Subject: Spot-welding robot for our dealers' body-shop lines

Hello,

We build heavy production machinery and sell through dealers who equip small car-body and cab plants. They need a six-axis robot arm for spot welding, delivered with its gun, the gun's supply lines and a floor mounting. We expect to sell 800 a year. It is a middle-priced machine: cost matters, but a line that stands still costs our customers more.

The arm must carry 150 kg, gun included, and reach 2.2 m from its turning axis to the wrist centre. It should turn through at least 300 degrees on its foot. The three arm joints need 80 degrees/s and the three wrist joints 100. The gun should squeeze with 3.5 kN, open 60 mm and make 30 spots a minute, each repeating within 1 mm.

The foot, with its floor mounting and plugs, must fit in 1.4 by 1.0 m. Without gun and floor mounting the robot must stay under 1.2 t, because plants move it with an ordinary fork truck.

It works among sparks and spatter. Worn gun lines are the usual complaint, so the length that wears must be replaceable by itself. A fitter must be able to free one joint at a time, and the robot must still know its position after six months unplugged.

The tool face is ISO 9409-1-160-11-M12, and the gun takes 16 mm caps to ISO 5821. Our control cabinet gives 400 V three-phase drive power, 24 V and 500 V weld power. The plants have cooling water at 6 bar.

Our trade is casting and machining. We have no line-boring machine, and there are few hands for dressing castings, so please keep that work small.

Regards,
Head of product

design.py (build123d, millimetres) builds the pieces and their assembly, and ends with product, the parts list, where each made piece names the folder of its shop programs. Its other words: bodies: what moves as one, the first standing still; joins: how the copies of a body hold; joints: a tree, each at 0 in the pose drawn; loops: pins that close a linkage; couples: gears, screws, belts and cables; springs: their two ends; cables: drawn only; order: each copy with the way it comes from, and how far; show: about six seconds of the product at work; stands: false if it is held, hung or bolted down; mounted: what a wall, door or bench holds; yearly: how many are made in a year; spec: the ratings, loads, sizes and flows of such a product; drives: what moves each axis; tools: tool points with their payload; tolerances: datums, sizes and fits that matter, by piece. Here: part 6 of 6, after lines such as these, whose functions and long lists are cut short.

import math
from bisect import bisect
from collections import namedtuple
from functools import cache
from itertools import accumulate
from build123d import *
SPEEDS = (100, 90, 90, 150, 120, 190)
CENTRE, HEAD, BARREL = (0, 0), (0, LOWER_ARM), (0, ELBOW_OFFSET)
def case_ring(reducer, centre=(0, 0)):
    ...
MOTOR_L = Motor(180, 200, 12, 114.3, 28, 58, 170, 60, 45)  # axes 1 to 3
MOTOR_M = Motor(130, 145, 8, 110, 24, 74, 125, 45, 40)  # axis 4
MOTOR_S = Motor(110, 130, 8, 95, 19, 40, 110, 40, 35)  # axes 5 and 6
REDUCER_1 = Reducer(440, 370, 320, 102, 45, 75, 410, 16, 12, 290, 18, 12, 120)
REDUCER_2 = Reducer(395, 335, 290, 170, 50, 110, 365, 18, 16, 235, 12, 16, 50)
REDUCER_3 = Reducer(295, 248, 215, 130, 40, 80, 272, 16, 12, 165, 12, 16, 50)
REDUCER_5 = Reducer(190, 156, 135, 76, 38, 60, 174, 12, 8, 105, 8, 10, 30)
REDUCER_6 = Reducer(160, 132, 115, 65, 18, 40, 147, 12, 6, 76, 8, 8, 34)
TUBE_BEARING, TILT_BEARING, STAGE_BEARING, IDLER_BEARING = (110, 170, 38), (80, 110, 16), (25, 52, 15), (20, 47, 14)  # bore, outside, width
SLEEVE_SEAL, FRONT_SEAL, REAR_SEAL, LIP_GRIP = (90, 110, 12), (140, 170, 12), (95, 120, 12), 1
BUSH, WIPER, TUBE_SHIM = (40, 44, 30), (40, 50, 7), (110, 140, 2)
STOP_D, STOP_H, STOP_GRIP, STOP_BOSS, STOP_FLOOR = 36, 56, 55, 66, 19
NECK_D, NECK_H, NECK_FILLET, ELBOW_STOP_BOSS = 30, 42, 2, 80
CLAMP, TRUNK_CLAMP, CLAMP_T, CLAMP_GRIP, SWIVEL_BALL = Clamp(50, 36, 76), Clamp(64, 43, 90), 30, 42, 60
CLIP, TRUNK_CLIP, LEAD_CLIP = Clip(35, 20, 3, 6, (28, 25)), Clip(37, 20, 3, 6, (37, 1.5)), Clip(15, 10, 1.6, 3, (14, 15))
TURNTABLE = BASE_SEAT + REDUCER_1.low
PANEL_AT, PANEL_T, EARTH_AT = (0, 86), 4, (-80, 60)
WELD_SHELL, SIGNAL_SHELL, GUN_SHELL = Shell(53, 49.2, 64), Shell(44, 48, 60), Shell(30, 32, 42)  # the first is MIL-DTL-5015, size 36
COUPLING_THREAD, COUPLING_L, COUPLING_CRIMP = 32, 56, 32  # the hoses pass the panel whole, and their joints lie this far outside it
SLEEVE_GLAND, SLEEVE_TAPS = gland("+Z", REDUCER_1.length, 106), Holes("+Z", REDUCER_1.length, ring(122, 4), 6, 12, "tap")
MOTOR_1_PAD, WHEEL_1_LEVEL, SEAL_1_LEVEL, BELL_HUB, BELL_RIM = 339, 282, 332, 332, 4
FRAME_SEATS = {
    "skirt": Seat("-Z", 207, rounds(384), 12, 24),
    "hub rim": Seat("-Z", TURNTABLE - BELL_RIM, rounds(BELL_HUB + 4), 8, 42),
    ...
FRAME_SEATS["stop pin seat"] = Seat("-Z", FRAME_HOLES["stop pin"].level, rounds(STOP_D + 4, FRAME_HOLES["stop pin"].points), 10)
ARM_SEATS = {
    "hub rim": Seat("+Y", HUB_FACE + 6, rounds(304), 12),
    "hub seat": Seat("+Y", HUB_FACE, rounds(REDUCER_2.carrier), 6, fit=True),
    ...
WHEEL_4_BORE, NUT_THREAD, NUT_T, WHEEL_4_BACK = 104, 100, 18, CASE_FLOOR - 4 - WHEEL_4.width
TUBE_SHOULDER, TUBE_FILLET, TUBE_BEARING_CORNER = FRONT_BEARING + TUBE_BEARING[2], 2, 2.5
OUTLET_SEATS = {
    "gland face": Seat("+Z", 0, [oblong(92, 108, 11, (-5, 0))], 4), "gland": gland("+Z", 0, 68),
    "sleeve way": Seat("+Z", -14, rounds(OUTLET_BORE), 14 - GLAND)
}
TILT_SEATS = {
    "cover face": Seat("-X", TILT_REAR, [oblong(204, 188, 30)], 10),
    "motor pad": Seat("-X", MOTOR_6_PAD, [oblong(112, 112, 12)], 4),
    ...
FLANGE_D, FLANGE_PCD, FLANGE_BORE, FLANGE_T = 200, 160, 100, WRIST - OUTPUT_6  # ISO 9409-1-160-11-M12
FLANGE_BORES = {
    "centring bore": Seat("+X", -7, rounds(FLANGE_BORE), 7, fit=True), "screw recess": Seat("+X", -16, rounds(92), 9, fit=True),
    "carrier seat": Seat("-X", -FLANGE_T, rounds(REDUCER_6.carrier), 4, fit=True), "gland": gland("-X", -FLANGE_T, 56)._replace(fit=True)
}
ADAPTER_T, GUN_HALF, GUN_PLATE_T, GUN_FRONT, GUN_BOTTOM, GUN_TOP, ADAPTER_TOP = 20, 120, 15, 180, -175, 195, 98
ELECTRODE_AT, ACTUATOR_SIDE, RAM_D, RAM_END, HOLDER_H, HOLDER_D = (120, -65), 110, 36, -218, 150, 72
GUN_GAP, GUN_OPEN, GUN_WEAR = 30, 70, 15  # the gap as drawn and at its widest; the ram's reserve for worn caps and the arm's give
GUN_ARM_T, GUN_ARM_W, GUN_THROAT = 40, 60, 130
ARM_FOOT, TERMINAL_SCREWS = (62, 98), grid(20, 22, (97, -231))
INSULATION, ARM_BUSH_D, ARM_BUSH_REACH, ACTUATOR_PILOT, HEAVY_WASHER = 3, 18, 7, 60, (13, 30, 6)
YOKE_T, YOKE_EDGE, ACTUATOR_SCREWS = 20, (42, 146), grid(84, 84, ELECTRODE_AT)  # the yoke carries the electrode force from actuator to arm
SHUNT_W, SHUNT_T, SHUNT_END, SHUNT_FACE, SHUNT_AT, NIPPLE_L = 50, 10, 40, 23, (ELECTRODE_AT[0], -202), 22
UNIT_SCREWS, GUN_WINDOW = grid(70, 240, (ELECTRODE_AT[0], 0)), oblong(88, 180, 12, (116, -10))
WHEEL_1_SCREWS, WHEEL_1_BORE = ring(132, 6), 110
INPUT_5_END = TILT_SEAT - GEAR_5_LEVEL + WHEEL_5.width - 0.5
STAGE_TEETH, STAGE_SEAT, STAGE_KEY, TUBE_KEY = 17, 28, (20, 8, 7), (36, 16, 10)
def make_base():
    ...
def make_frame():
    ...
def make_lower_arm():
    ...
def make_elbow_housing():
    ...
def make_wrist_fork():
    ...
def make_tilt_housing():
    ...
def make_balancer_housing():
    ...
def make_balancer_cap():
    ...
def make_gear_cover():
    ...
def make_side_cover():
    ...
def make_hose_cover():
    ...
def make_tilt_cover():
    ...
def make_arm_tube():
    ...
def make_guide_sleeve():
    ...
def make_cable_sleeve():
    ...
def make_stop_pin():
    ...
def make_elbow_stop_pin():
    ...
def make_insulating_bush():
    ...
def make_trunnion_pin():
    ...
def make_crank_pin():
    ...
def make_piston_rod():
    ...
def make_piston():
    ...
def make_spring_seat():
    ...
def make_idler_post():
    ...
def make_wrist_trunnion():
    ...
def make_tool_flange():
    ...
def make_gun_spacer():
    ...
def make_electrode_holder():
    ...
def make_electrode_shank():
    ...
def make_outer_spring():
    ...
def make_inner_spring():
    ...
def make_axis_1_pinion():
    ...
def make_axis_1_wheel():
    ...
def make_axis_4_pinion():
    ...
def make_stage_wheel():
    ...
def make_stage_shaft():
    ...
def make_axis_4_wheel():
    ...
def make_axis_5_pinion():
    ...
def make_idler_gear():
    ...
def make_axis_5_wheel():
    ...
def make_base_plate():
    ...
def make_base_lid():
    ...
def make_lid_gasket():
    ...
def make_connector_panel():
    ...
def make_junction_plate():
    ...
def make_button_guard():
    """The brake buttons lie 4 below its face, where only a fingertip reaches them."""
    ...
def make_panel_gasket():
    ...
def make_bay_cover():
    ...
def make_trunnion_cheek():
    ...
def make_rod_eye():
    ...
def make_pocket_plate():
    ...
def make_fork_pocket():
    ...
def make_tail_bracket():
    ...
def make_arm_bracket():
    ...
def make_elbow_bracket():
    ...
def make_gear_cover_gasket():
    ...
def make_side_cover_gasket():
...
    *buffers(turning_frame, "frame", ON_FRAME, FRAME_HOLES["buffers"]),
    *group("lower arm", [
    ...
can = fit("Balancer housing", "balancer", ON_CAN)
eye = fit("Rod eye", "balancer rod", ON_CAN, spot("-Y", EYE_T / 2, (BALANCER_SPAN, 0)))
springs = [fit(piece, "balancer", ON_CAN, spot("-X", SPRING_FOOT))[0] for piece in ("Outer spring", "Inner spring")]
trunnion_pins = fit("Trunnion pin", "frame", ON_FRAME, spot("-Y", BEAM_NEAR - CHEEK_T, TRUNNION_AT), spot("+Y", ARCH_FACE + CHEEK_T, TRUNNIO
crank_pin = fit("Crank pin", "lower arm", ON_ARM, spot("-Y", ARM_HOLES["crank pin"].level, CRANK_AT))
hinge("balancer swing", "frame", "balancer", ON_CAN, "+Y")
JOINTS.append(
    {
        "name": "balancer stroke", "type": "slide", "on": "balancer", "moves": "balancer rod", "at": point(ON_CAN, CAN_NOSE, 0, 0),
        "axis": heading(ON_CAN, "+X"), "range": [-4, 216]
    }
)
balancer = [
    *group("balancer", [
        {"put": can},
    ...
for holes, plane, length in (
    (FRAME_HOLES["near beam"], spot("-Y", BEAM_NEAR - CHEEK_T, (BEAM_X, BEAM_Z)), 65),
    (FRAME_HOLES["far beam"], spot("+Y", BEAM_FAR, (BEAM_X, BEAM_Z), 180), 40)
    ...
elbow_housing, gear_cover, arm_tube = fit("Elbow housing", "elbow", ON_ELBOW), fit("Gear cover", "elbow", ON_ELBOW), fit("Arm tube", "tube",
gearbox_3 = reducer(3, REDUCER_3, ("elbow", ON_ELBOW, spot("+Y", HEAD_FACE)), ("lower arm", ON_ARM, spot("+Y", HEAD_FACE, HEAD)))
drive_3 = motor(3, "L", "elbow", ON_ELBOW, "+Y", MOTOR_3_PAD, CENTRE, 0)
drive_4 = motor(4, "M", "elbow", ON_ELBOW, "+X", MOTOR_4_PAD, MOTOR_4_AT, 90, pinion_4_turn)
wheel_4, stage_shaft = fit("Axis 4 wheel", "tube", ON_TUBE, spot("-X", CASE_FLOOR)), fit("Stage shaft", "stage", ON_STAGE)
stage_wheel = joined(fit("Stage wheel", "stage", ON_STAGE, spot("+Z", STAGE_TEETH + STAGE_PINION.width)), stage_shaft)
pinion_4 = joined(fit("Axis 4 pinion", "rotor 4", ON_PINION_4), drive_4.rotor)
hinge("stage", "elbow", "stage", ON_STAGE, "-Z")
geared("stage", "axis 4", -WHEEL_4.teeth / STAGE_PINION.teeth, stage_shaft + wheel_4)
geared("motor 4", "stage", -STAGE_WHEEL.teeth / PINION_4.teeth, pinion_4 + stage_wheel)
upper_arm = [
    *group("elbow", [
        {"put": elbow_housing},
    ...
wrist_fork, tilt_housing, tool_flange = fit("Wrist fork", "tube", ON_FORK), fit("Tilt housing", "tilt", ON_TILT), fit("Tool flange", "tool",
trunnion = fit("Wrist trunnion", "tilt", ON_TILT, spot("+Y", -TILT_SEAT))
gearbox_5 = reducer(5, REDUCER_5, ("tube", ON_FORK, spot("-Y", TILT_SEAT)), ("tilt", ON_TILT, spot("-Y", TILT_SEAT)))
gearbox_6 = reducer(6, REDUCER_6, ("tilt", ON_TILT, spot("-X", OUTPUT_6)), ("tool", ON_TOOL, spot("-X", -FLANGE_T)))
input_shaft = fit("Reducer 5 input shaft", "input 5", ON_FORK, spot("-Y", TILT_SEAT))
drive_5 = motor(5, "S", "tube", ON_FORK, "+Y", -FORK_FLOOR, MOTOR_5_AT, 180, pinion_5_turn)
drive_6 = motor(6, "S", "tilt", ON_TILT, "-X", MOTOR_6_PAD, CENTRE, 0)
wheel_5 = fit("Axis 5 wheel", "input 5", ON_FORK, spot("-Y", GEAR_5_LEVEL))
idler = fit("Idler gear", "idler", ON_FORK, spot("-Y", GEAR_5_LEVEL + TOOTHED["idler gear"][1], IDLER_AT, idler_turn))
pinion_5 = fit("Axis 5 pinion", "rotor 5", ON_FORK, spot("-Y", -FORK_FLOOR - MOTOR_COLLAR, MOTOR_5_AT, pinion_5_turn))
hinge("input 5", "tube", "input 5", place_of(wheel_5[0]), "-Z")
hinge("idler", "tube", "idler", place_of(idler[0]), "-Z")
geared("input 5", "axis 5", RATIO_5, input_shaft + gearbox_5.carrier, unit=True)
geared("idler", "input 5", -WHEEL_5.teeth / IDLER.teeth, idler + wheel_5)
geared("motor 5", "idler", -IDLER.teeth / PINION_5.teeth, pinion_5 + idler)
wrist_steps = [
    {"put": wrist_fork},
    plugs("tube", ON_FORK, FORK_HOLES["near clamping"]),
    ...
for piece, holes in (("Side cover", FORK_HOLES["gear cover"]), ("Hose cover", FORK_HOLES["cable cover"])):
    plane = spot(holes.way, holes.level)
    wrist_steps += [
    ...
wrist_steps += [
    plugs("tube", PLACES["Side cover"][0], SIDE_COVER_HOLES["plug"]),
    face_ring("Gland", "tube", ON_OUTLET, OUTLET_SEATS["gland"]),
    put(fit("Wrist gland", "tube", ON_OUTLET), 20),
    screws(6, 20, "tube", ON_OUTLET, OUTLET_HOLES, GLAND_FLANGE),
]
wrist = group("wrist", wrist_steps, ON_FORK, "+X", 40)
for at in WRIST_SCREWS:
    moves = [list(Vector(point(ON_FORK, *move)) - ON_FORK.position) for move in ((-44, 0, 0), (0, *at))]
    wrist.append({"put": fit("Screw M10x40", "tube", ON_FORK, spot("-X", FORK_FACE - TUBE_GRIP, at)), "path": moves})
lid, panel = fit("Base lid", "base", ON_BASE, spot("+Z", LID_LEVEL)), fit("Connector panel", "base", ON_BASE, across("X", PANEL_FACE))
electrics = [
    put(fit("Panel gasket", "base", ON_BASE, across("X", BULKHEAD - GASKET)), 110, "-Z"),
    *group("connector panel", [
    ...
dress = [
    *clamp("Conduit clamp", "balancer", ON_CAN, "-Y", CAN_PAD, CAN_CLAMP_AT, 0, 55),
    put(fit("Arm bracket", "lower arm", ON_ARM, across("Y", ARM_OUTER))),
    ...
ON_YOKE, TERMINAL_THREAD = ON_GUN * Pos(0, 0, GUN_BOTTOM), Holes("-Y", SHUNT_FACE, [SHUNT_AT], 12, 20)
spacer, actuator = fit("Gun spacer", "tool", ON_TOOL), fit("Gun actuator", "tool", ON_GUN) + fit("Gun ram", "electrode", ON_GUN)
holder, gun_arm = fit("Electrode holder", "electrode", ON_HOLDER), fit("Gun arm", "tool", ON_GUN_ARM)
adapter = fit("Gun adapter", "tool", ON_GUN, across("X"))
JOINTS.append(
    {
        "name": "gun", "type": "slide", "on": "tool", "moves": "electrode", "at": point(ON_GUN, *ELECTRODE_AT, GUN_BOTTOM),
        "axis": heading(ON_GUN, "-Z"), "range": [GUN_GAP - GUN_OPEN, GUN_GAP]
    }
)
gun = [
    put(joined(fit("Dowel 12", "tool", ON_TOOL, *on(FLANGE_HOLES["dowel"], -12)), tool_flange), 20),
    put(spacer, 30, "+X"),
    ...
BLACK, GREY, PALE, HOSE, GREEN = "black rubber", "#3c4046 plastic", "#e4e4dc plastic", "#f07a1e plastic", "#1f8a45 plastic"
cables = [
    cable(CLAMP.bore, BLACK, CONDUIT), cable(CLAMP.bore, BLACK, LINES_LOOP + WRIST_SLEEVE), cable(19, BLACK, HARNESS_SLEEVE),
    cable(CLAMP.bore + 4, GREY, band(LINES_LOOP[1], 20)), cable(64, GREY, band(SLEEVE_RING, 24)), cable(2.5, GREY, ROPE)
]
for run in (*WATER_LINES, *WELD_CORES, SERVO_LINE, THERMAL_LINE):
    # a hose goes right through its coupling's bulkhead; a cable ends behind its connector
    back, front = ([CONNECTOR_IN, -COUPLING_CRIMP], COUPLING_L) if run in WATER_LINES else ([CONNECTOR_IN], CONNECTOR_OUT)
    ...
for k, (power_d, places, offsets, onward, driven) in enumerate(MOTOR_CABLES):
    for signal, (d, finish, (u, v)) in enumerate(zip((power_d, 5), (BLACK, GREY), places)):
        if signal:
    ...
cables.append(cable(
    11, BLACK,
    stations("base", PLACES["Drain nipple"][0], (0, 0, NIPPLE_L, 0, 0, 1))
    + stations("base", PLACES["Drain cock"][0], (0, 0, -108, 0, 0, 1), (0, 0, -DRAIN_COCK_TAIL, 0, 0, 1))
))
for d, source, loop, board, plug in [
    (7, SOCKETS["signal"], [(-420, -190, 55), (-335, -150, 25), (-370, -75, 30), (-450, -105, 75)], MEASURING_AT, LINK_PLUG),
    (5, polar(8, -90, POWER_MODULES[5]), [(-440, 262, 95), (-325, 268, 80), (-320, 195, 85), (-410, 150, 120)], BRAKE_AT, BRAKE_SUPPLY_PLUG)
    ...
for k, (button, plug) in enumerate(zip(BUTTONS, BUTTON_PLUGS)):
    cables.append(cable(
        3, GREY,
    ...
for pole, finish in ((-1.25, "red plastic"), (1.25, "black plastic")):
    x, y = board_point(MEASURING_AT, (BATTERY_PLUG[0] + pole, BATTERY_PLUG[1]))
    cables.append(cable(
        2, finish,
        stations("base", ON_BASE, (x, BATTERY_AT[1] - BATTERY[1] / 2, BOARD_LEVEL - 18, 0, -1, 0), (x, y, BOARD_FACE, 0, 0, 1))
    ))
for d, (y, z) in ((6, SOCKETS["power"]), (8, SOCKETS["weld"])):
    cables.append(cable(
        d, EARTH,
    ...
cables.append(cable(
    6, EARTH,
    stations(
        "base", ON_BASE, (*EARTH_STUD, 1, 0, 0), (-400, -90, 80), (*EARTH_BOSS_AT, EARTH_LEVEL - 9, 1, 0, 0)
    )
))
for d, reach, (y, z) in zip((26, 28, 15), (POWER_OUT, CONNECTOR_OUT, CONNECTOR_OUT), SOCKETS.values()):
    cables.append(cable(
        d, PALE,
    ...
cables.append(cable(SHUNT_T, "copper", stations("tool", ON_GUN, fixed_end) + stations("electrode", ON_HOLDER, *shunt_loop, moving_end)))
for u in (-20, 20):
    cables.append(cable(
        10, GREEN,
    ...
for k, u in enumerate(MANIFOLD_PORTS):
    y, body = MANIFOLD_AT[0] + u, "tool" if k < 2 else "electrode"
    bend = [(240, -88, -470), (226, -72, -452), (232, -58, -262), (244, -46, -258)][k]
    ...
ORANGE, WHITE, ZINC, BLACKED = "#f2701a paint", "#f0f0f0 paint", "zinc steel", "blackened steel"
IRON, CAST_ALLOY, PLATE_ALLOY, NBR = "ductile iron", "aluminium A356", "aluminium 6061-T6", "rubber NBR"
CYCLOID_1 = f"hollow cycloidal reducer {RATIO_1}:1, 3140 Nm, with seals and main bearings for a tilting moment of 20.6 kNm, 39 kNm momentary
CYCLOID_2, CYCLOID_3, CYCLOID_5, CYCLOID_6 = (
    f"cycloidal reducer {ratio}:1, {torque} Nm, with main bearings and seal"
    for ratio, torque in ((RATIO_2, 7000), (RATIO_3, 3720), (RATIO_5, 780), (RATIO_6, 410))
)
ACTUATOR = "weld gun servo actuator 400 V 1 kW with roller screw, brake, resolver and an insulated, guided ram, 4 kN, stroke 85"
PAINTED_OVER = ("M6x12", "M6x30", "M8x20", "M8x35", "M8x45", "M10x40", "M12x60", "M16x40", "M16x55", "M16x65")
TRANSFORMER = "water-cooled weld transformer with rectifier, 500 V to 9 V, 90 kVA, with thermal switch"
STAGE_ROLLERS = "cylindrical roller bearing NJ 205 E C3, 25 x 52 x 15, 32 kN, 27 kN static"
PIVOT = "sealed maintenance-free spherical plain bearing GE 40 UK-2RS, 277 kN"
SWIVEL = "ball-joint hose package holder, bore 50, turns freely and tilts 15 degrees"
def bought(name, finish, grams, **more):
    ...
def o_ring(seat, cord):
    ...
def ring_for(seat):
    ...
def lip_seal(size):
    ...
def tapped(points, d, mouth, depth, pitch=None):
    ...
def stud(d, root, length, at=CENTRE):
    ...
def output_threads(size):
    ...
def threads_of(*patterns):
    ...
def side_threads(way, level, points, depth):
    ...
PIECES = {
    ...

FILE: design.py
    "Reducer 1 carrier": bought(CYCLOID_1, "steel", 48000, threads=threads_of(SLEEVE_TAPS)),
    "Reducer 1 O-ring": o_ring(REDUCER_1.body, 3),
    "Reducer 1 centre gear": bought(CYCLOID_1, "steel", 7500, threads=tapped(WHEEL_1_SCREWS, 6, TURNTABLE - WHEEL_1_LEVEL, 14)),
    "Reducer 2 case": bought(CYCLOID_2, ORANGE, 31900, threads=tapped(case_ring(REDUCER_2), 16, REDUCER_2.high, REDUCER_2.low - REDUCER_2.high)),
    "Reducer 2 carrier": bought(CYCLOID_2, "steel", 68000),
    "Reducer 2 O-ring": o_ring(REDUCER_2.body, 3),
    "Reducer 2 input gear": bought(CYCLOID_2, "steel", 1100),
    "Reducer 3 case": bought(CYCLOID_3, ORANGE, 12500),
    "Reducer 3 carrier": bought(CYCLOID_3, "steel", 30000, threads=output_threads(REDUCER_3)),
    "Reducer 3 O-ring": o_ring(REDUCER_3.body, 3),
    "Reducer 3 input gear": bought(CYCLOID_3, "steel", 1100),
    "Reducer 5 case": bought(CYCLOID_5, ORANGE, 3000),
    "Reducer 5 carrier": bought(CYCLOID_5, "steel", 7800),
    "Reducer 5 O-ring": o_ring(REDUCER_5.body, 3),
    "Reducer 5 input shaft": bought(CYCLOID_5, "steel", 400, threads=tapped([CENTRE], 8, INPUT_5_END, -18)),
    "Reducer 6 case": bought(CYCLOID_6, ORANGE, 1900),
    "Reducer 6 carrier": bought(CYCLOID_6, "steel", 4200, threads=output_threads(REDUCER_6)),
    "Reducer 6 O-ring": o_ring(REDUCER_6.body, 3),
    "Reducer 6 input gear": bought(CYCLOID_6, "steel", 300),
    "Tube bearing outer ring": bought("taper roller bearing 32022, 110 x 170 x 38", "steel", 1500),
    "Tube bearing inner ring": bought("taper roller bearing 32022, 110 x 170 x 38", "steel", 1500),
    "Tilt bearing outer ring": bought("sealed ball bearing 61916-2RS, 80 x 110 x 16", "steel", 200),
    "Tilt bearing inner ring": bought("sealed ball bearing 61916-2RS, 80 x 110 x 16", "steel", 200),
    "Stage bearing outer ring": bought(STAGE_ROLLERS, "steel", 85),
    "Stage bearing inner ring": bought(STAGE_ROLLERS, "steel", 55),
    "Pinion bearing": bought("needle roller bearing without inner ring NK 14/16, 14 x 22 x 16, 10 kN, 11 kN static", "steel", 21),
    "Pivot bearing outer ring": bought(PIVOT, "steel", 160),
    "Pivot bearing inner ring": bought(PIVOT, "steel", 150),
    "Bush": bought("wrapped bush ISO 3547, 40 x 44 x 30, PTFE-lined, runs dry", "bronze", 60),
    "Rod wiper": bought("rod wiper 40 x 50 x 7, steel-cased", BLACK, 20, material=NBR),
    "Tube shim": bought("shim ring DIN 988 110 x 140 x 2, picked in steps of 0.02", "steel", 92),
    "Idler bearing outer ring": {"bought": "BEARING 6204"},
    "Idler bearing inner ring": {"bought": "BEARING 6204"},
    "Sleeve seal": lip_seal(SLEEVE_SEAL),
    "Front seal": lip_seal(FRONT_SEAL),
    "Rear seal": lip_seal(REAR_SEAL),
    "Stage cap": bought("sealing end cap 37 x 7, rubber on a steel cup", ORANGE, 12, material=NBR),
    "Sleeve face ring": ring_for(SLEEVE_GLAND),
    "Axis 1 face ring": ring_for(FRAME_SEATS["hub gland"]),
    "Axis 2 face ring": ring_for(ARM_SEATS["hub gland"]),
    "Axis 3 face ring": ring_for(ARM_SEATS["head gland"]),
    "Axis 5 face ring": ring_for(TILT_SEATS["gland"]),
    "Axis 6 face ring": ring_for(FLANGE_BORES["gland"]),
    "Gland face ring": ring_for(OUTLET_SEATS["gland"]),
    "Motor plate ring": bought("O-ring 143 x 3, laid in a four-sided groove", BLACK, 4, material=NBR),
    "Lock nut": bought("shaft nut with locking insert KMK 20, M100 x 2", "steel", 700, threads=tapped([CENTRE], NUT_THREAD, 0, NUT_T, 2)),
    "Tube key": bought("parallel key DIN 6885 A 16 x 10 x 36", "steel", 41),
    "Stage key": bought("parallel key DIN 6885 A 8 x 7 x 20", "steel", 8),
    "Buffer": bought("stop buffer sleeve 35 x 50 x 54, polyurethane", BLACK, 60, material="polyurethane rubber"),
    "Elbow buffer": bought("stop buffer sleeve 29 x 50 x 40, polyurethane", BLACK, 60, material="polyurethane rubber"),
    "Edge trim": bought("edge trim for a wall of 6, PVC on a steel clip, joined to a ring", HOSE, 140),
    "Conduit clamp": bought("split hose package holder, bore 50, polyamide with a rubber insert", "#23272e plastic", 110),
    "Line clamp": bought("split hose package holder, bore 50, aluminium with a rubber insert", "aluminium", 240),
    "Harness clip": bought("cushioned loop clip DIN 3016, 35 x 20", ZINC, 30),
    "Trunk clamp": bought("split hose package holder, bore 64, polyamide with a rubber insert", "#23272e plastic", 140),
    "Trunk clip": bought("cushioned loop clip DIN 3016, 37 x 20", ZINC, 32),
    "Lead clip": bought("loop clip 15 x 10, polyamide", "black plastic", 2),
    "Sleeve bush": bought("push-in conduit end bush for a bore of 80, polyamide", "black plastic", 30),
    "Wrist gland": bought("flanged conduit gland, bore 50, polyamide with a sealing insert and a trumpet mouth, IP67", "#23272e plastic", 130),
    "Retractor": bought("spring retractor reel, 40 N, with 1 m of coated wire rope and a sleeve ring", "black plastic", 700),
    "Swivel holder": bought(SWIVEL, "aluminium", 200),
    "Swivel ball": bought(SWIVEL, "#23272e plastic", 25),
    "Grommet": bought("oval grommet 124 x 64 for a wall of 9", BLACK, 35, material=NBR),
    "Earth nut": {"bought": "ISO4035 M6"},
    "Power connector": bought(
        "modular panel connector size 24 B with hood: three modules of 3 poles 690 V 40 A and 4 poles 400 V 10 A, a blank, "
        "two modules of 12 signal poles, and earth", "aluminium", 850
    ),
    "Weld connector": bought("sealed keyed panel connector with plug, shell 36, 2 poles and earth for 25 mm2, 690 V 150 A", "aluminium", 600),
    "Gun connector": bought("sealed keyed panel connector with plug, 3 poles and earth 630 V 10 A, and 10 signal poles", "aluminium", 170),
    "Signal connector": bought("keyed panel connector with plug, 12 poles, 24 V 5 A", "aluminium", 300),
    "Water coupling": bought(
        "bulkhead water coupling M32 x 1.5, crimped on its hose", "brass", 190,
        threads=[{**tapped([CENTRE], COUPLING_THREAD, 0, -14, 1.5)[0], "male": True}]
    ),
    "Coupling nut": bought("lock nut M32 x 1.5", "brass", 16, threads=tapped([CENTRE], COUPLING_THREAD, 0, 6, 1.5)),
    "Ram nut": {"bought": "ISO4035 M20"},
    "Brake button": bought("sealed push button M8, 24 V 2 A", "black plastic", 6, threads=stud(8, -PANEL_T, 9)),
    "Button nut": {"bought": "ISO4035 M8"},
    "Standoff": {"bought": "STANDOFF M3x16"},
    "Battery": bought("lithium primary battery pack 7.2 V 13 Ah, 1.8 A, with fuse, protection diode and mounting tabs", "blue plastic", 230),
    "Gun actuator": bought(
        ACTUATOR, WHITE, 11000,
        threads=side_threads("-Y", -GUN_HALF, UNIT_SCREWS, 18) + side_threads("-Z", GUN_BOTTOM + YOKE_T, ACTUATOR_SCREWS, 17)
    ),
    "Gun ram": bought(ACTUATOR, "chrome", 2200, threads=stud(20, RAM_END, -24, ELECTRODE_AT)),
    "Transformer": bought(TRANSFORMER, WHITE, 22000, threads=side_threads("+Y", GUN_HALF, UNIT_SCREWS, 18)),
    "Arm terminal": bought(TRANSFORMER, "copper", 1100, threads=side_threads("+X", ELECTRODE_AT[0] - GUN_ARM_T / 2, TERMINAL_SCREWS, 20)),
    "Shunt terminal": bought(TRANSFORMER, "copper", 640, threads=threads_of(TERMINAL_THREAD)),
    "Shunt end": bought("laminated copper shunt 50 x 10 with pressed ends", "copper", 165),
    "Water tube": bought("electrode water tube 4 x 0.5, brass", "brass", 5),
    "Water manifold": bought("cooling water manifold, flow and return, two circuits", "aluminium", 190),
    "Hose nipple": bought("hose nipple M10", "brass", 14, threads=stud(10, 0, -9)),
    "Drain nipple": bought("hose nipple M10, crimped on its oil hose", "brass", 14, threads=stud(10, 0, -9)),
    "Drain cock": bought("capped oil drain cock M12 with hose tail", "brass", 45, threads=stud(12, 0, -12)),
    "Electrode cap": bought("electrode cap ISO 5821 F 16 x 20, CuCrZr", "copper", 24),
    "Foot bolt": {"bought": "ISO4017 M24x120"},
    "Foot washer": {"bought": "ISO7089 M24"},
    "Levelling screw": {"bought": "ISO4026 M20x50", "finish": BLACKED},
    "End washer M10": bought("hardened washer 10.5 x 35 x 5", "steel", 34),
    "End washer M8": bought("hardened washer DIN 6340 M8", "steel", 11),
    "Heavy washer": bought("washer DIN 7349 M12", ZINC, 27),
    "Dowel 8": {"bought": "ISO2338 8x24"},
    "Dowel 12": {"bought": "ISO2338 12x24"},
    "Dowel 20": {"bought": "ISO2338 20x50"},
    "Gun dowel": bought("dowel with a puller thread ISO 8735 8 x 30", "steel", 10),
    "Cross pin": bought("spring pin ISO 8752 4 x 24", BLACKED, 2),
    "Oil plug": bought("socket screw plug M10 with a sealant patch", ZINC, 5, threads=stud(10, 0, -10)),
    **{
        piece: {"bought": piece.replace("Screw", "ISO4762"), "finish": ORANGE if piece.split()[1] in PAINTED_OVER else ZINC}
        for piece in PLACES if piece.startswith("Screw")
    },
}


def placed(name, piece):
    return [place * piece for place in PLACES[name]]


if __name__ == "__main__":
    assembly = Compound(children=[
        *placed("Base plate", make_base_plate()),  # Base plate
        *placed("Guide sleeve", make_guide_sleeve()),  # Guide sleeve
        *placed("Base", make_base()),  # Base
        *placed("Cable sleeve", make_cable_sleeve()),  # Cable sleeve
        *placed("Base lid", make_base_lid()),  # Base lid
        *placed("Lid gasket", make_lid_gasket()),  # Lid gasket
        *placed("Connector panel", make_connector_panel()),  # Connector panel
        *placed("Button guard", make_button_guard()),  # Button guard
        *placed("Panel gasket", make_panel_gasket()),  # Panel gasket
        *placed("Measuring board", make_measuring_board()),  # Measuring board
        *placed("Brake board", make_brake_board()),  # Brake board
        *placed("Frame", make_frame()),  # Frame
        *placed("Axis 1 wheel", make_axis_1_wheel()),  # Axis 1 wheel
        *placed("Axis 1 pinion", make_axis_1_pinion()),  # Axis 1 pinion
        *placed("Stop pin", make_stop_pin()),  # Stop pin
        *placed("Elbow stop pin", make_elbow_stop_pin()),  # Elbow stop pin
        *placed("Bay cover", make_bay_cover()),  # Bay cover
        *placed("Tail bracket", make_tail_bracket()),  # Tail bracket
        *placed("Trunnion cheek", make_trunnion_cheek()),  # Trunnion cheek
        *placed("Trunnion pin", make_trunnion_pin()),  # Trunnion pin
        *placed("Pocket plate", make_pocket_plate()),  # Pocket plate
        *placed("Fork pocket", make_fork_pocket()),  # Fork pocket
        *placed("Balancer housing", make_balancer_housing()),  # Balancer housing
        *placed("Balancer cap", make_balancer_cap()),  # Balancer cap
        *placed("Bush", make_bush()),  # Bush
        *placed("Rod wiper", make_wiper()),  # Rod wiper
        *placed("Spring seat", make_spring_seat()),  # Spring seat
        *placed("Outer spring", make_outer_spring()),  # Outer spring
        *placed("Inner spring", make_inner_spring()),  # Inner spring
        *placed("Piston rod", make_piston_rod()),  # Piston rod
        *placed("Piston", make_piston()),  # Piston
        *placed("Rod eye", make_rod_eye()),  # Rod eye
        *placed("Lower arm", make_lower_arm()),  # Lower arm
        *placed("Crank pin", make_crank_pin()),  # Crank pin
        *placed("Arm bracket", make_arm_bracket()),  # Arm bracket
        *placed("Elbow housing", make_elbow_housing()),  # Elbow housing
        *placed("Gear cover", make_gear_cover()),  # Gear cover
        *placed("Gear cover gasket", make_gear_cover_gasket()),  # Gear cover gasket
        *placed("Elbow bracket", make_elbow_bracket()),  # Elbow bracket
        *placed("Junction plate", make_junction_plate()),  # Junction plate
        *placed("Axis 4 pinion", make_axis_4_pinion()),  # Axis 4 pinion
        *placed("Stage wheel", make_stage_wheel()),  # Stage wheel
        *placed("Stage shaft", make_stage_shaft()),  # Stage shaft
        *placed("Axis 4 wheel", make_axis_4_wheel()),  # Axis 4 wheel
        *placed("Arm tube", make_arm_tube()),  # Arm tube
        *placed("Wrist fork", make_wrist_fork()),  # Wrist fork
        *placed("Side cover", make_side_cover()),  # Side cover
        *placed("Hose cover", make_hose_cover()),  # Hose cover
        *placed("Side cover gasket", make_side_cover_gasket()),  # Side cover gasket
        *placed("Wrist hatch", make_wrist_hatch()),  # Wrist hatch
        *placed("Hatch gasket", make_hatch_gasket()),  # Hatch gasket
        *placed("Motor plate", make_motor_plate()),  # Motor plate
        *placed("Axis 5 pinion", make_axis_5_pinion()),  # Axis 5 pinion
        *placed("Idler post", make_idler_post()),  # Idler post
        *placed("Idler gear", make_idler_gear()),  # Idler gear
        *placed("Axis 5 wheel", make_axis_5_wheel()),  # Axis 5 wheel
        *placed("Tilt housing", make_tilt_housing()),  # Tilt housing
        *placed("Tilt cover", make_tilt_cover()),  # Tilt cover
        *placed("Tilt cover gasket", make_tilt_cover_gasket()),  # Tilt cover gasket
        *placed("Wrist trunnion", make_wrist_trunnion()),  # Wrist trunnion
        *placed("Tool flange", make_tool_flange()),  # Tool flange
        *placed("Gun spacer", make_gun_spacer()),  # Gun spacer
        *placed("Gun adapter", make_gun_adapter()),  # Gun adapter
        *placed("Gun cheek", make_gun_cheek()),  # Gun cheek
        *placed("Gun tie plate", make_gun_tie_plate()),  # Gun tie plate
        *placed("Gun yoke", make_gun_yoke()),  # Gun yoke
        *placed("Insulating plate", make_insulating_plate()),  # Insulating plate
        *placed("Insulating bush", make_insulating_bush()),  # Insulating bush
        *placed("Gun arm", make_gun_arm()),  # Gun arm
        *placed("Electrode holder", make_electrode_holder()),  # Electrode holder
        *placed("Electrode shank", make_electrode_shank()),  # Electrode shank
        *placed("Motor L stator", make_motor_stator(MOTOR_L)),  # Motor L stator
        *placed("Motor L rotor", make_motor_rotor(MOTOR_L)),  # Motor L rotor
        *placed("Motor L brake", make_motor_brake(MOTOR_L)),  # Motor L brake
        *placed("Motor L resolver", make_motor_resolver(MOTOR_L)),  # Motor L resolver
        *placed("Motor L O-ring", make_o_ring(MOTOR_L.spigot, 2)),  # Motor L O-ring
        *placed("Motor M stator", make_motor_stator(MOTOR_M)),  # Motor M stator
        *placed("Motor M rotor", make_motor_rotor(MOTOR_M)),  # Motor M rotor
        *placed("Motor M brake", make_motor_brake(MOTOR_M)),  # Motor M brake
        *placed("Motor M resolver", make_motor_resolver(MOTOR_M)),  # Motor M resolver
        *placed("Motor M O-ring", make_o_ring(MOTOR_M.spigot, 2)),  # Motor M O-ring
        *placed("Motor S stator", make_motor_stator(MOTOR_S)),  # Motor S stator
        *placed("Motor S rotor", make_motor_rotor(MOTOR_S)),  # Motor S rotor
        *placed("Motor S brake", make_motor_brake(MOTOR_S)),  # Motor S brake
        *placed("Motor S resolver", make_motor_resolver(MOTOR_S)),  # Motor S resolver
        *placed("Motor S O-ring", make_o_ring(MOTOR_S.spigot, 2)),  # Motor S O-ring
        *placed("Reducer 1 case", make_drained_case()),  # Reducer 1 case
        *placed("Reducer 1 carrier", make_hollow_carrier()),  # Reducer 1 carrier
        *placed("Reducer 1 O-ring", make_o_ring(REDUCER_1.body, 3)),  # Reducer 1 O-ring
        *placed("Reducer 1 centre gear", make_centre_gear()),  # Reducer 1 centre gear
        *placed("Reducer 2 case", make_reducer_case(REDUCER_2, tapped=True)),  # Reducer 2 case
        *placed("Reducer 2 carrier", make_reducer_carrier(REDUCER_2, bolted_through=True)),  # Reducer 2 carrier
        *placed("Reducer 2 O-ring", make_o_ring(REDUCER_2.body, 3)),  # Reducer 2 O-ring
        *placed("Reducer 2 input gear", make_input_gear(MOTOR_L, REDUCER_2)),  # Reducer 2 input gear
        *placed("Reducer 3 case", make_reducer_case(REDUCER_3)),  # Reducer 3 case
        *placed("Reducer 3 carrier", make_reducer_carrier(REDUCER_3)),  # Reducer 3 carrier
        *placed("Reducer 3 O-ring", make_o_ring(REDUCER_3.body, 3)),  # Reducer 3 O-ring
        *placed("Reducer 3 input gear", make_input_gear(MOTOR_L, REDUCER_3)),  # Reducer 3 input gear
        *placed("Reducer 5 case", make_reducer_case(REDUCER_5)),  # Reducer 5 case
        *placed("Reducer 5 carrier", make_reducer_carrier(REDUCER_5, bolted_through=True)),  # Reducer 5 carrier
        *placed("Reducer 5 O-ring", make_o_ring(REDUCER_5.body, 3)),  # Reducer 5 O-ring
        *placed("Reducer 5 input shaft", make_input_shaft()),  # Reducer 5 input shaft
        *placed("Reducer 6 case", make_reducer_case(REDUCER_6)),  # Reducer 6 case
        *placed("Reducer 6 carrier", make_reducer_carrier(REDUCER_6)),  # Reducer 6 carrier
        *placed("Reducer 6 O-ring", make_o_ring(REDUCER_6.body, 3)),  # Reducer 6 O-ring
        *placed("Reducer 6 input gear", make_input_gear(MOTOR_S, REDUCER_6)),  # Reducer 6 input gear
        *placed("Tube bearing outer ring", make_bearing_ring(TUBE_BEARING, outer=True, taper=6)),  # Tube bearing outer ring
        *placed("Tube bearing inner ring", make_bearing_ring(TUBE_BEARING, outer=False, taper=6, corner=TUBE_BEARING_CORNER)),  # Tube bearing inner ring
        *placed("Tilt bearing outer ring", make_tilt_bearing_ring(outer=True)),  # Tilt bearing outer ring
        *placed("Tilt bearing inner ring", make_tilt_bearing_ring(outer=False)),  # Tilt bearing inner ring
        *placed("Stage bearing outer ring", make_bearing_ring(STAGE_BEARING, outer=True)),  # Stage bearing outer ring
        *placed("Stage bearing inner ring", make_bearing_ring(STAGE_BEARING, outer=False)),  # Stage bearing inner ring
        *placed("Pinion bearing", make_pinion_bearing()),  # Pinion bearing
        *placed("Pivot bearing outer ring", make_pivot_outer_ring()),  # Pivot bearing outer ring
        *placed("Pivot bearing inner ring", make_pivot_inner_ring()),  # Pivot bearing inner ring
        *placed("Idler bearing outer ring", make_bearing_ring(IDLER_BEARING, outer=True)),  # Idler bearing outer ring
        *placed("Idler bearing inner ring", make_bearing_ring(IDLER_BEARING, outer=False)),  # Idler bearing inner ring
        *placed("Sleeve seal", make_lip_seal(SLEEVE_SEAL)),  # Sleeve seal
        *placed("Front seal", make_lip_seal(FRONT_SEAL)),  # Front seal
        *placed("Rear seal", make_lip_seal(REAR_SEAL)),  # Rear seal
        *placed("Stage cap", make_stage_cap()),  # Stage cap
        *placed("Sleeve face ring", make_face_ring(SLEEVE_GLAND)),  # Sleeve face ring
        *placed("Axis 1 face ring", make_face_ring(FRAME_SEATS["hub gland"])),  # Axis 1 face ring
        *placed("Axis 2 face ring", make_face_ring(ARM_SEATS["hub gland"])),  # Axis 2 face ring
        *placed("Axis 3 face ring", make_face_ring(ARM_SEATS["head gland"])),  # Axis 3 face ring
        *placed("Axis 5 face ring", make_face_ring(TILT_SEATS["gland"])),  # Axis 5 face ring
        *placed("Axis 6 face ring", make_face_ring(FLANGE_BORES["gland"])),  # Axis 6 face ring
        *placed("Gland face ring", make_face_ring(OUTLET_SEATS["gland"])),  # Gland face ring
        *placed("Motor plate ring", make_plate_ring()),  # Motor plate ring
        *placed("Lock nut", make_lock_nut()),  # Lock nut
        *placed("Tube shim", make_washer(*TUBE_SHIM)),  # Tube shim
        *placed("Tube key", make_key(*TUBE_KEY)),  # Tube key
        *placed("Stage key", make_key(*STAGE_KEY)),  # Stage key
        *placed("Buffer", make_buffer(STOP_D, STOP_H)),  # Buffer
        *placed("Elbow buffer", make_buffer(NECK_D, NECK_H, NECK_FILLET)),  # Elbow buffer
        *placed("Edge trim", make_edge_trim()),  # Edge trim
        *placed("Conduit clamp", make_hose_clamp(CLAMP)),  # Conduit clamp
        *placed("Line clamp", make_hose_clamp(CLAMP)),  # Line clamp
        *placed("Harness clip", make_clip(CLIP)),  # Harness clip
        *placed("Trunk clamp", make_hose_clamp(TRUNK_CLAMP)),  # Trunk clamp
        *placed("Trunk clip", make_clip(TRUNK_CLIP)),  # Trunk clip
        *placed("Lead clip", make_clip(LEAD_CLIP)),  # Lead clip
        *placed("Sleeve bush", make_sleeve_bush()),  # Sleeve bush
        *placed("Wrist gland", make_wrist_gland()),  # Wrist gland
        *placed("Retractor", make_retractor()),  # Retractor
        *placed("Swivel holder", make_swivel_holder()),  # Swivel holder
        *placed("Swivel ball", make_swivel_ball()),  # Swivel ball
        *placed("Grommet", make_grommet()),  # Grommet
        *placed("Earth nut", make_thin_nut(6, 10)),  # Earth nut
        *placed("Power connector", make_power_connector()),  # Power connector
        *placed("Weld connector", make_connector(WELD_SHELL)),  # Weld connector
        *placed("Signal connector", make_connector(SIGNAL_SHELL)),  # Signal connector
        *placed("Gun connector", make_connector(GUN_SHELL)),  # Gun connector
        *placed("Water coupling", make_water_coupling()),  # Water coupling
        *placed("Coupling nut", make_coupling_nut()),  # Coupling nut
        *placed("Ram nut", make_thin_nut(20, 30)),  # Ram nut
        *placed("Brake button", make_push_button()),  # Brake button
        *placed("Button nut", make_thin_nut(8, 13)),  # Button nut
        *placed("Standoff", make_standoff()),  # Standoff
        *placed("Battery", make_battery()),  # Battery
        *placed("Gun actuator", make_gun_actuator()),  # Gun actuator
        *placed("Gun ram", make_gun_ram()),  # Gun ram
        *placed("Transformer", make_transformer()),  # Transformer
        *placed("Arm terminal", make_arm_terminal()),  # Arm terminal
        *placed("Shunt terminal", make_shunt_terminal()),  # Shunt terminal
        *placed("Shunt end", make_shunt_end()),  # Shunt end

        *placed("Water tube", make_water_tube()),  # Water tube
        *placed("Water manifold", make_water_manifold()),  # Water manifold
        *placed("Hose nipple", make_hose_nipple()),  # Hose nipple
        *placed("Drain nipple", make_hose_nipple()),  # Drain nipple
        *placed("Drain cock", make_drain_cock()),  # Drain cock
        *placed("Electrode cap", make_electrode_cap()),  # Electrode cap
        *placed("Foot bolt", make_foot_bolt()),  # Foot bolt
        *placed("Foot washer", make_washer(25, 44, 4)),  # Foot washer
        *placed("Levelling screw", make_levelling_screw()),  # Levelling screw
        *placed("End washer M10", make_washer(10.5, 35, 5)),  # End washer M10
        *placed("End washer M8", make_washer(8.4, 23, 4)),  # End washer M8
        *placed("Heavy washer", make_washer(*HEAVY_WASHER)),  # Heavy washer
        *placed("Dowel 8", make_dowel(8, 24)),  # Dowel 8
        *placed("Dowel 12", make_dowel(12, 24)),  # Dowel 12
        *placed("Dowel 20", make_dowel(20, 50)),  # Dowel 20
        *placed("Gun dowel", make_gun_dowel()),  # Gun dowel
        *placed("Cross pin", make_washer(2.4, 4, 24)),  # Cross pin
        *placed("Oil plug", make_oil_plug()),  # Oil plug
        *placed("Screw M3x6", make_cap_screw(3, 6)),  # Screw M3x6
        *placed("Screw M4x8", make_cap_screw(4, 8)),  # Screw M4x8
        *placed("Screw M4x20", make_cap_screw(4, 20)),  # Screw M4x20
        *placed("Screw M6x12", make_cap_screw(6, 12)),  # Screw M6x12
        *placed("Screw M6x16", make_cap_screw(6, 16)),  # Screw M6x16
        *placed("Screw M6x20", make_cap_screw(6, 20)),  # Screw M6x20
        *placed("Screw M6x30", make_cap_screw(6, 30)),  # Screw M6x30
        *placed("Screw M6x35", make_cap_screw(6, 35)),  # Screw M6x35
        *placed("Screw M8x16", make_cap_screw(8, 16)),  # Screw M8x16
        *placed("Screw M8x20", make_cap_screw(8, 20)),  # Screw M8x20
        *placed("Screw M8x25", make_cap_screw(8, 25)),  # Screw M8x25
        *placed("Screw M8x30", make_cap_screw(8, 30)),  # Screw M8x30
        *placed("Screw M8x35", make_cap_screw(8, 35)),  # Screw M8x35
        *placed("Screw M8x40", make_cap_screw(8, 40)),  # Screw M8x40
        *placed("Screw M8x45", make_cap_screw(8, 45)),  # Screw M8x45
        *placed("Screw M8x50", make_cap_screw(8, 50)),  # Screw M8x50
        *placed("Screw M8x55", make_cap_screw(8, 55)),  # Screw M8x55
        *placed("Screw M8x75", make_cap_screw(8, 75)),  # Screw M8x75
        *placed("Screw M10x25", make_cap_screw(10, 25)),  # Screw M10x25
        *placed("Screw M10x40", make_cap_screw(10, 40)),  # Screw M10x40
        *placed("Screw M10x70", make_cap_screw(10, 70)),  # Screw M10x70
        *placed("Screw M10x80", make_cap_screw(10, 80)),  # Screw M10x80
        *placed("Screw M12x30", make_cap_screw(12, 30)),  # Screw M12x30
        *placed("Screw M12x35", make_cap_screw(12, 35)),  # Screw M12x35
        *placed("Screw M12x50", make_cap_screw(12, 50)),  # Screw M12x50
        *placed("Screw M12x60", make_cap_screw(12, 60)),  # Screw M12x60
        *placed("Screw M12x110", make_cap_screw(12, 110)),  # Screw M12x110
        *placed("Screw M16x40", make_cap_screw(16, 40)),  # Screw M16x40
        *placed("Screw M16x45", make_cap_screw(16, 45)),  # Screw M16x45
        *placed("Screw M16x55", make_cap_screw(16, 55)),  # Screw M16x55
        *placed("Screw M16x65", make_cap_screw(16, 65)),  # Screw M16x65
        *placed("Screw M16x180", make_cap_screw(16, 180)),  # Screw M16x180
        *placed("Screw M20x50", make_cap_screw(20, 50)),  # Screw M20x50
    ])

# rated and peak: the lesser of what motor and gearing give
TORQUES = ((3140, 7840), (7000, 17500), (3720, 9300), (740, 1840), (780, 1960), (410, 1030))
# Stretched out with 150 kg, of which the gun is 75, axis 2 bears 6700 Nm, and the balancer takes 2800 of them.
# The rest is half of the motor's rated torque, and lifting it at full speed takes 6 kW at the joint and the motor's whole 7.
product = {
    "name": "Six-axis spot-welding robot",
    "yearly": 800,
    "pieces": PIECES,
    "bodies": BODIES,
    "joins": JOINS,
    "joints": JOINTS,
    "couples": COUPLES,
    "loops": [{"between": ["balancer rod", "lower arm"], "at": point(ON_CAN, BALANCER_SPAN, 0, 0), "axis": heading(ON_CAN, "+Y")}],
    "springs": [
        {"copy": copy, "from": ["balancer", point(ON_CAN, SPRING_FOOT, 0, 0)], "to": ["balancer rod", point(ON_CAN, PISTON_FACE, 0, 0)]}
        for copy in springs
    ],
    "drives": [
        *[
            {
                "joint": f"axis {k + 1}", "by": drive.stator + drive.rotor, "rated": TORQUES[k][0], "peak": TORQUES[k][1],
                "speed": SPEEDS[k], "brake": True
            }
            for k, drive in enumerate((drive_1, drive_2, drive_3, drive_4, drive_5, drive_6))
        ],
        {"joint": "gun", "by": actuator, "rated": 4000, "peak": 5000, "speed": 200, "brake": True},
    ],
    "tools": [{"on": tool_flange[0], "at": list(ON_TOOL.position), "payload_kg": 150}],  # the gun is part of this load
    # The cabinet holds the drives, the weld timer, each rail's fuses, and the two-channel stop circuit of the cell's fence and
    #   stop buttons. A stop is of category 1: the drives hold until the brakes have closed, and then contactors cut them.
    # Motor rail: seven drives, 400 V three-phase, through the power connector. Each of its three power modules takes one large motor
    #   on 40 A pins and the small ones on 10 A pins; a blank module parts them from the 24 V and resolver pins.
    #   Motors 1 to 3: 24 A, 59 A peak, each by its own 14 mm cable (4 x 4 mm2 and a brake pair) to its power plug.
    #   They are wound for 1.45 Nm/A, which makes 343 V at the 3915 rpm of axis 2.
    #   Motor 4: 5 A, 13 A peak, 10 mm cable (4 x 1.5). Motors 5 and 6: 4 A, 12 A peak, 8 mm cables (4 x 1).
    #   Gun actuator: 3 A, 9 A peak, with its brake and resolver, by the 9 mm cable in the hose package to the plug on its top.
    # Brake rail: 24 V 6 A, and the release from the brake contactor, through the power connector and the 5 mm lead to the brake board.
    #   Either the release or an axis's own button feeds its brake, through diodes and a 1.6 A fuse of its own.
    #   A 48 V suppressor across each coil lets the brake close in 0.04 s.
    #   The 7 mm lead takes the six feeds to the brake pairs behind the connector. Brakes 1 to 3 take 1 A each, 4 to 6 take 0.7 A.
    # Logic rail: 24 V 0.3 A and the serial link, through the signal connector to the measuring board, which excites the resolvers with 4 V.
    #   Without 24 V the link is dead, and the board reads on at full rate from the 7.2 V battery until all motors have stood for 5 s.
    #   Then it wakes for 1 ms five times a second: 1.75 mA, or 10 months. The brake rail feeds it too, through the 4 mm lead to J9,
    #   so it is wide awake whenever a brake can open.
    #   Resolvers and thermistors 1 to 6: each by its own 5 mm cable of screened pairs from the motor's signal plug to J1 to J6 of that board.
    # Weld rail: 500 V 1 kHz, 180 A in pulses; 30 spots a minute are 70 A by heat. Two cores and earth of 25 mm2, 11 mm each, bear 100 A
    #   in the sleeve. They run from the panel's weld connector to that on the junction plate, and on to the transformer's socket.
    #   Its thermal switch stops the weld timer, by the 5 mm lead through the gun connector and the signal connector.
    #   Its 9 V side sends 10 kA through the shunt, holder, electrodes, work and gun arm; arm and ram are both insulated from the robot.
    # Earth: both power connectors and the base go to the panel's own stud; every motor and the transformer's case have an earth core.
    # Water: couplings on panel and junction plate, 20 mm hoses, transformer, manifold, and up each electrode's tube to its cap and back.
    "cables": cables,
    "order": axis_1 + electrics + axis_2 + balancer + upper_arm + wrist + dress + gun,
    "show": [
        {"move": {"gun": GUN_GAP}, "seconds": 0.4},
        {"move": {"gun": -20}, "seconds": 0.4},
        {"move": {"axis 1": 55, "axis 2": 40, "axis 3": -45, "axis 4": -45, "axis 5": 15, "axis 6": 31}, "seconds": 1.3},
        {"move": {"gun": GUN_GAP}, "seconds": 0.4},
        {"move": {"gun": -20}, "seconds": 0.4},
        {"move": {"axis 1": -30, "axis 2": 25, "axis 3": -70, "axis 4": 30, "axis 5": 95, "axis 6": 45}, "seconds": 1.5},
        {"move": {"gun": GUN_GAP}, "seconds": 0.4},
        {"move": {"gun": 0}, "seconds": 0.3},
        {"move": {f"axis {k}": 0 for k in range(1, 7)}, "seconds": 1.4},
    ],
    # These dowel holes are drilled 0.2 under, and reamed from outside through the cheek or plate while it is screwed on. The pieces then stay a pair.
    "tolerances": {"together": [["Frame", "Trunnion cheek"], ["Wrist fork", "Motor plate"], ["Gun adapter", "Gun cheek"]]},
    "stands": False,
    "mounted": base_plate,  # by four M24 floor anchors inside a fenced cell
    "spec": {
        "grams": 1490000,  # an estimated 1035 kg of robot, 380 kg of base plate and 75 kg of gun
        "mates": [[tool_flange[0], f"PCD {FLANGE_PCD}"]],
        "flows": [
            {
                "of": "water", "bar": 6, "in": point(PLACES["Hose nipple"][k], 0, 0, NIPPLE_L - 2),
                "out": point(PLACES["Hose nipple"][k + 1], 0, 0, NIPPLE_L - 2), "bore": 2
            }
            for k in (0, 2)
        ],
    },
}
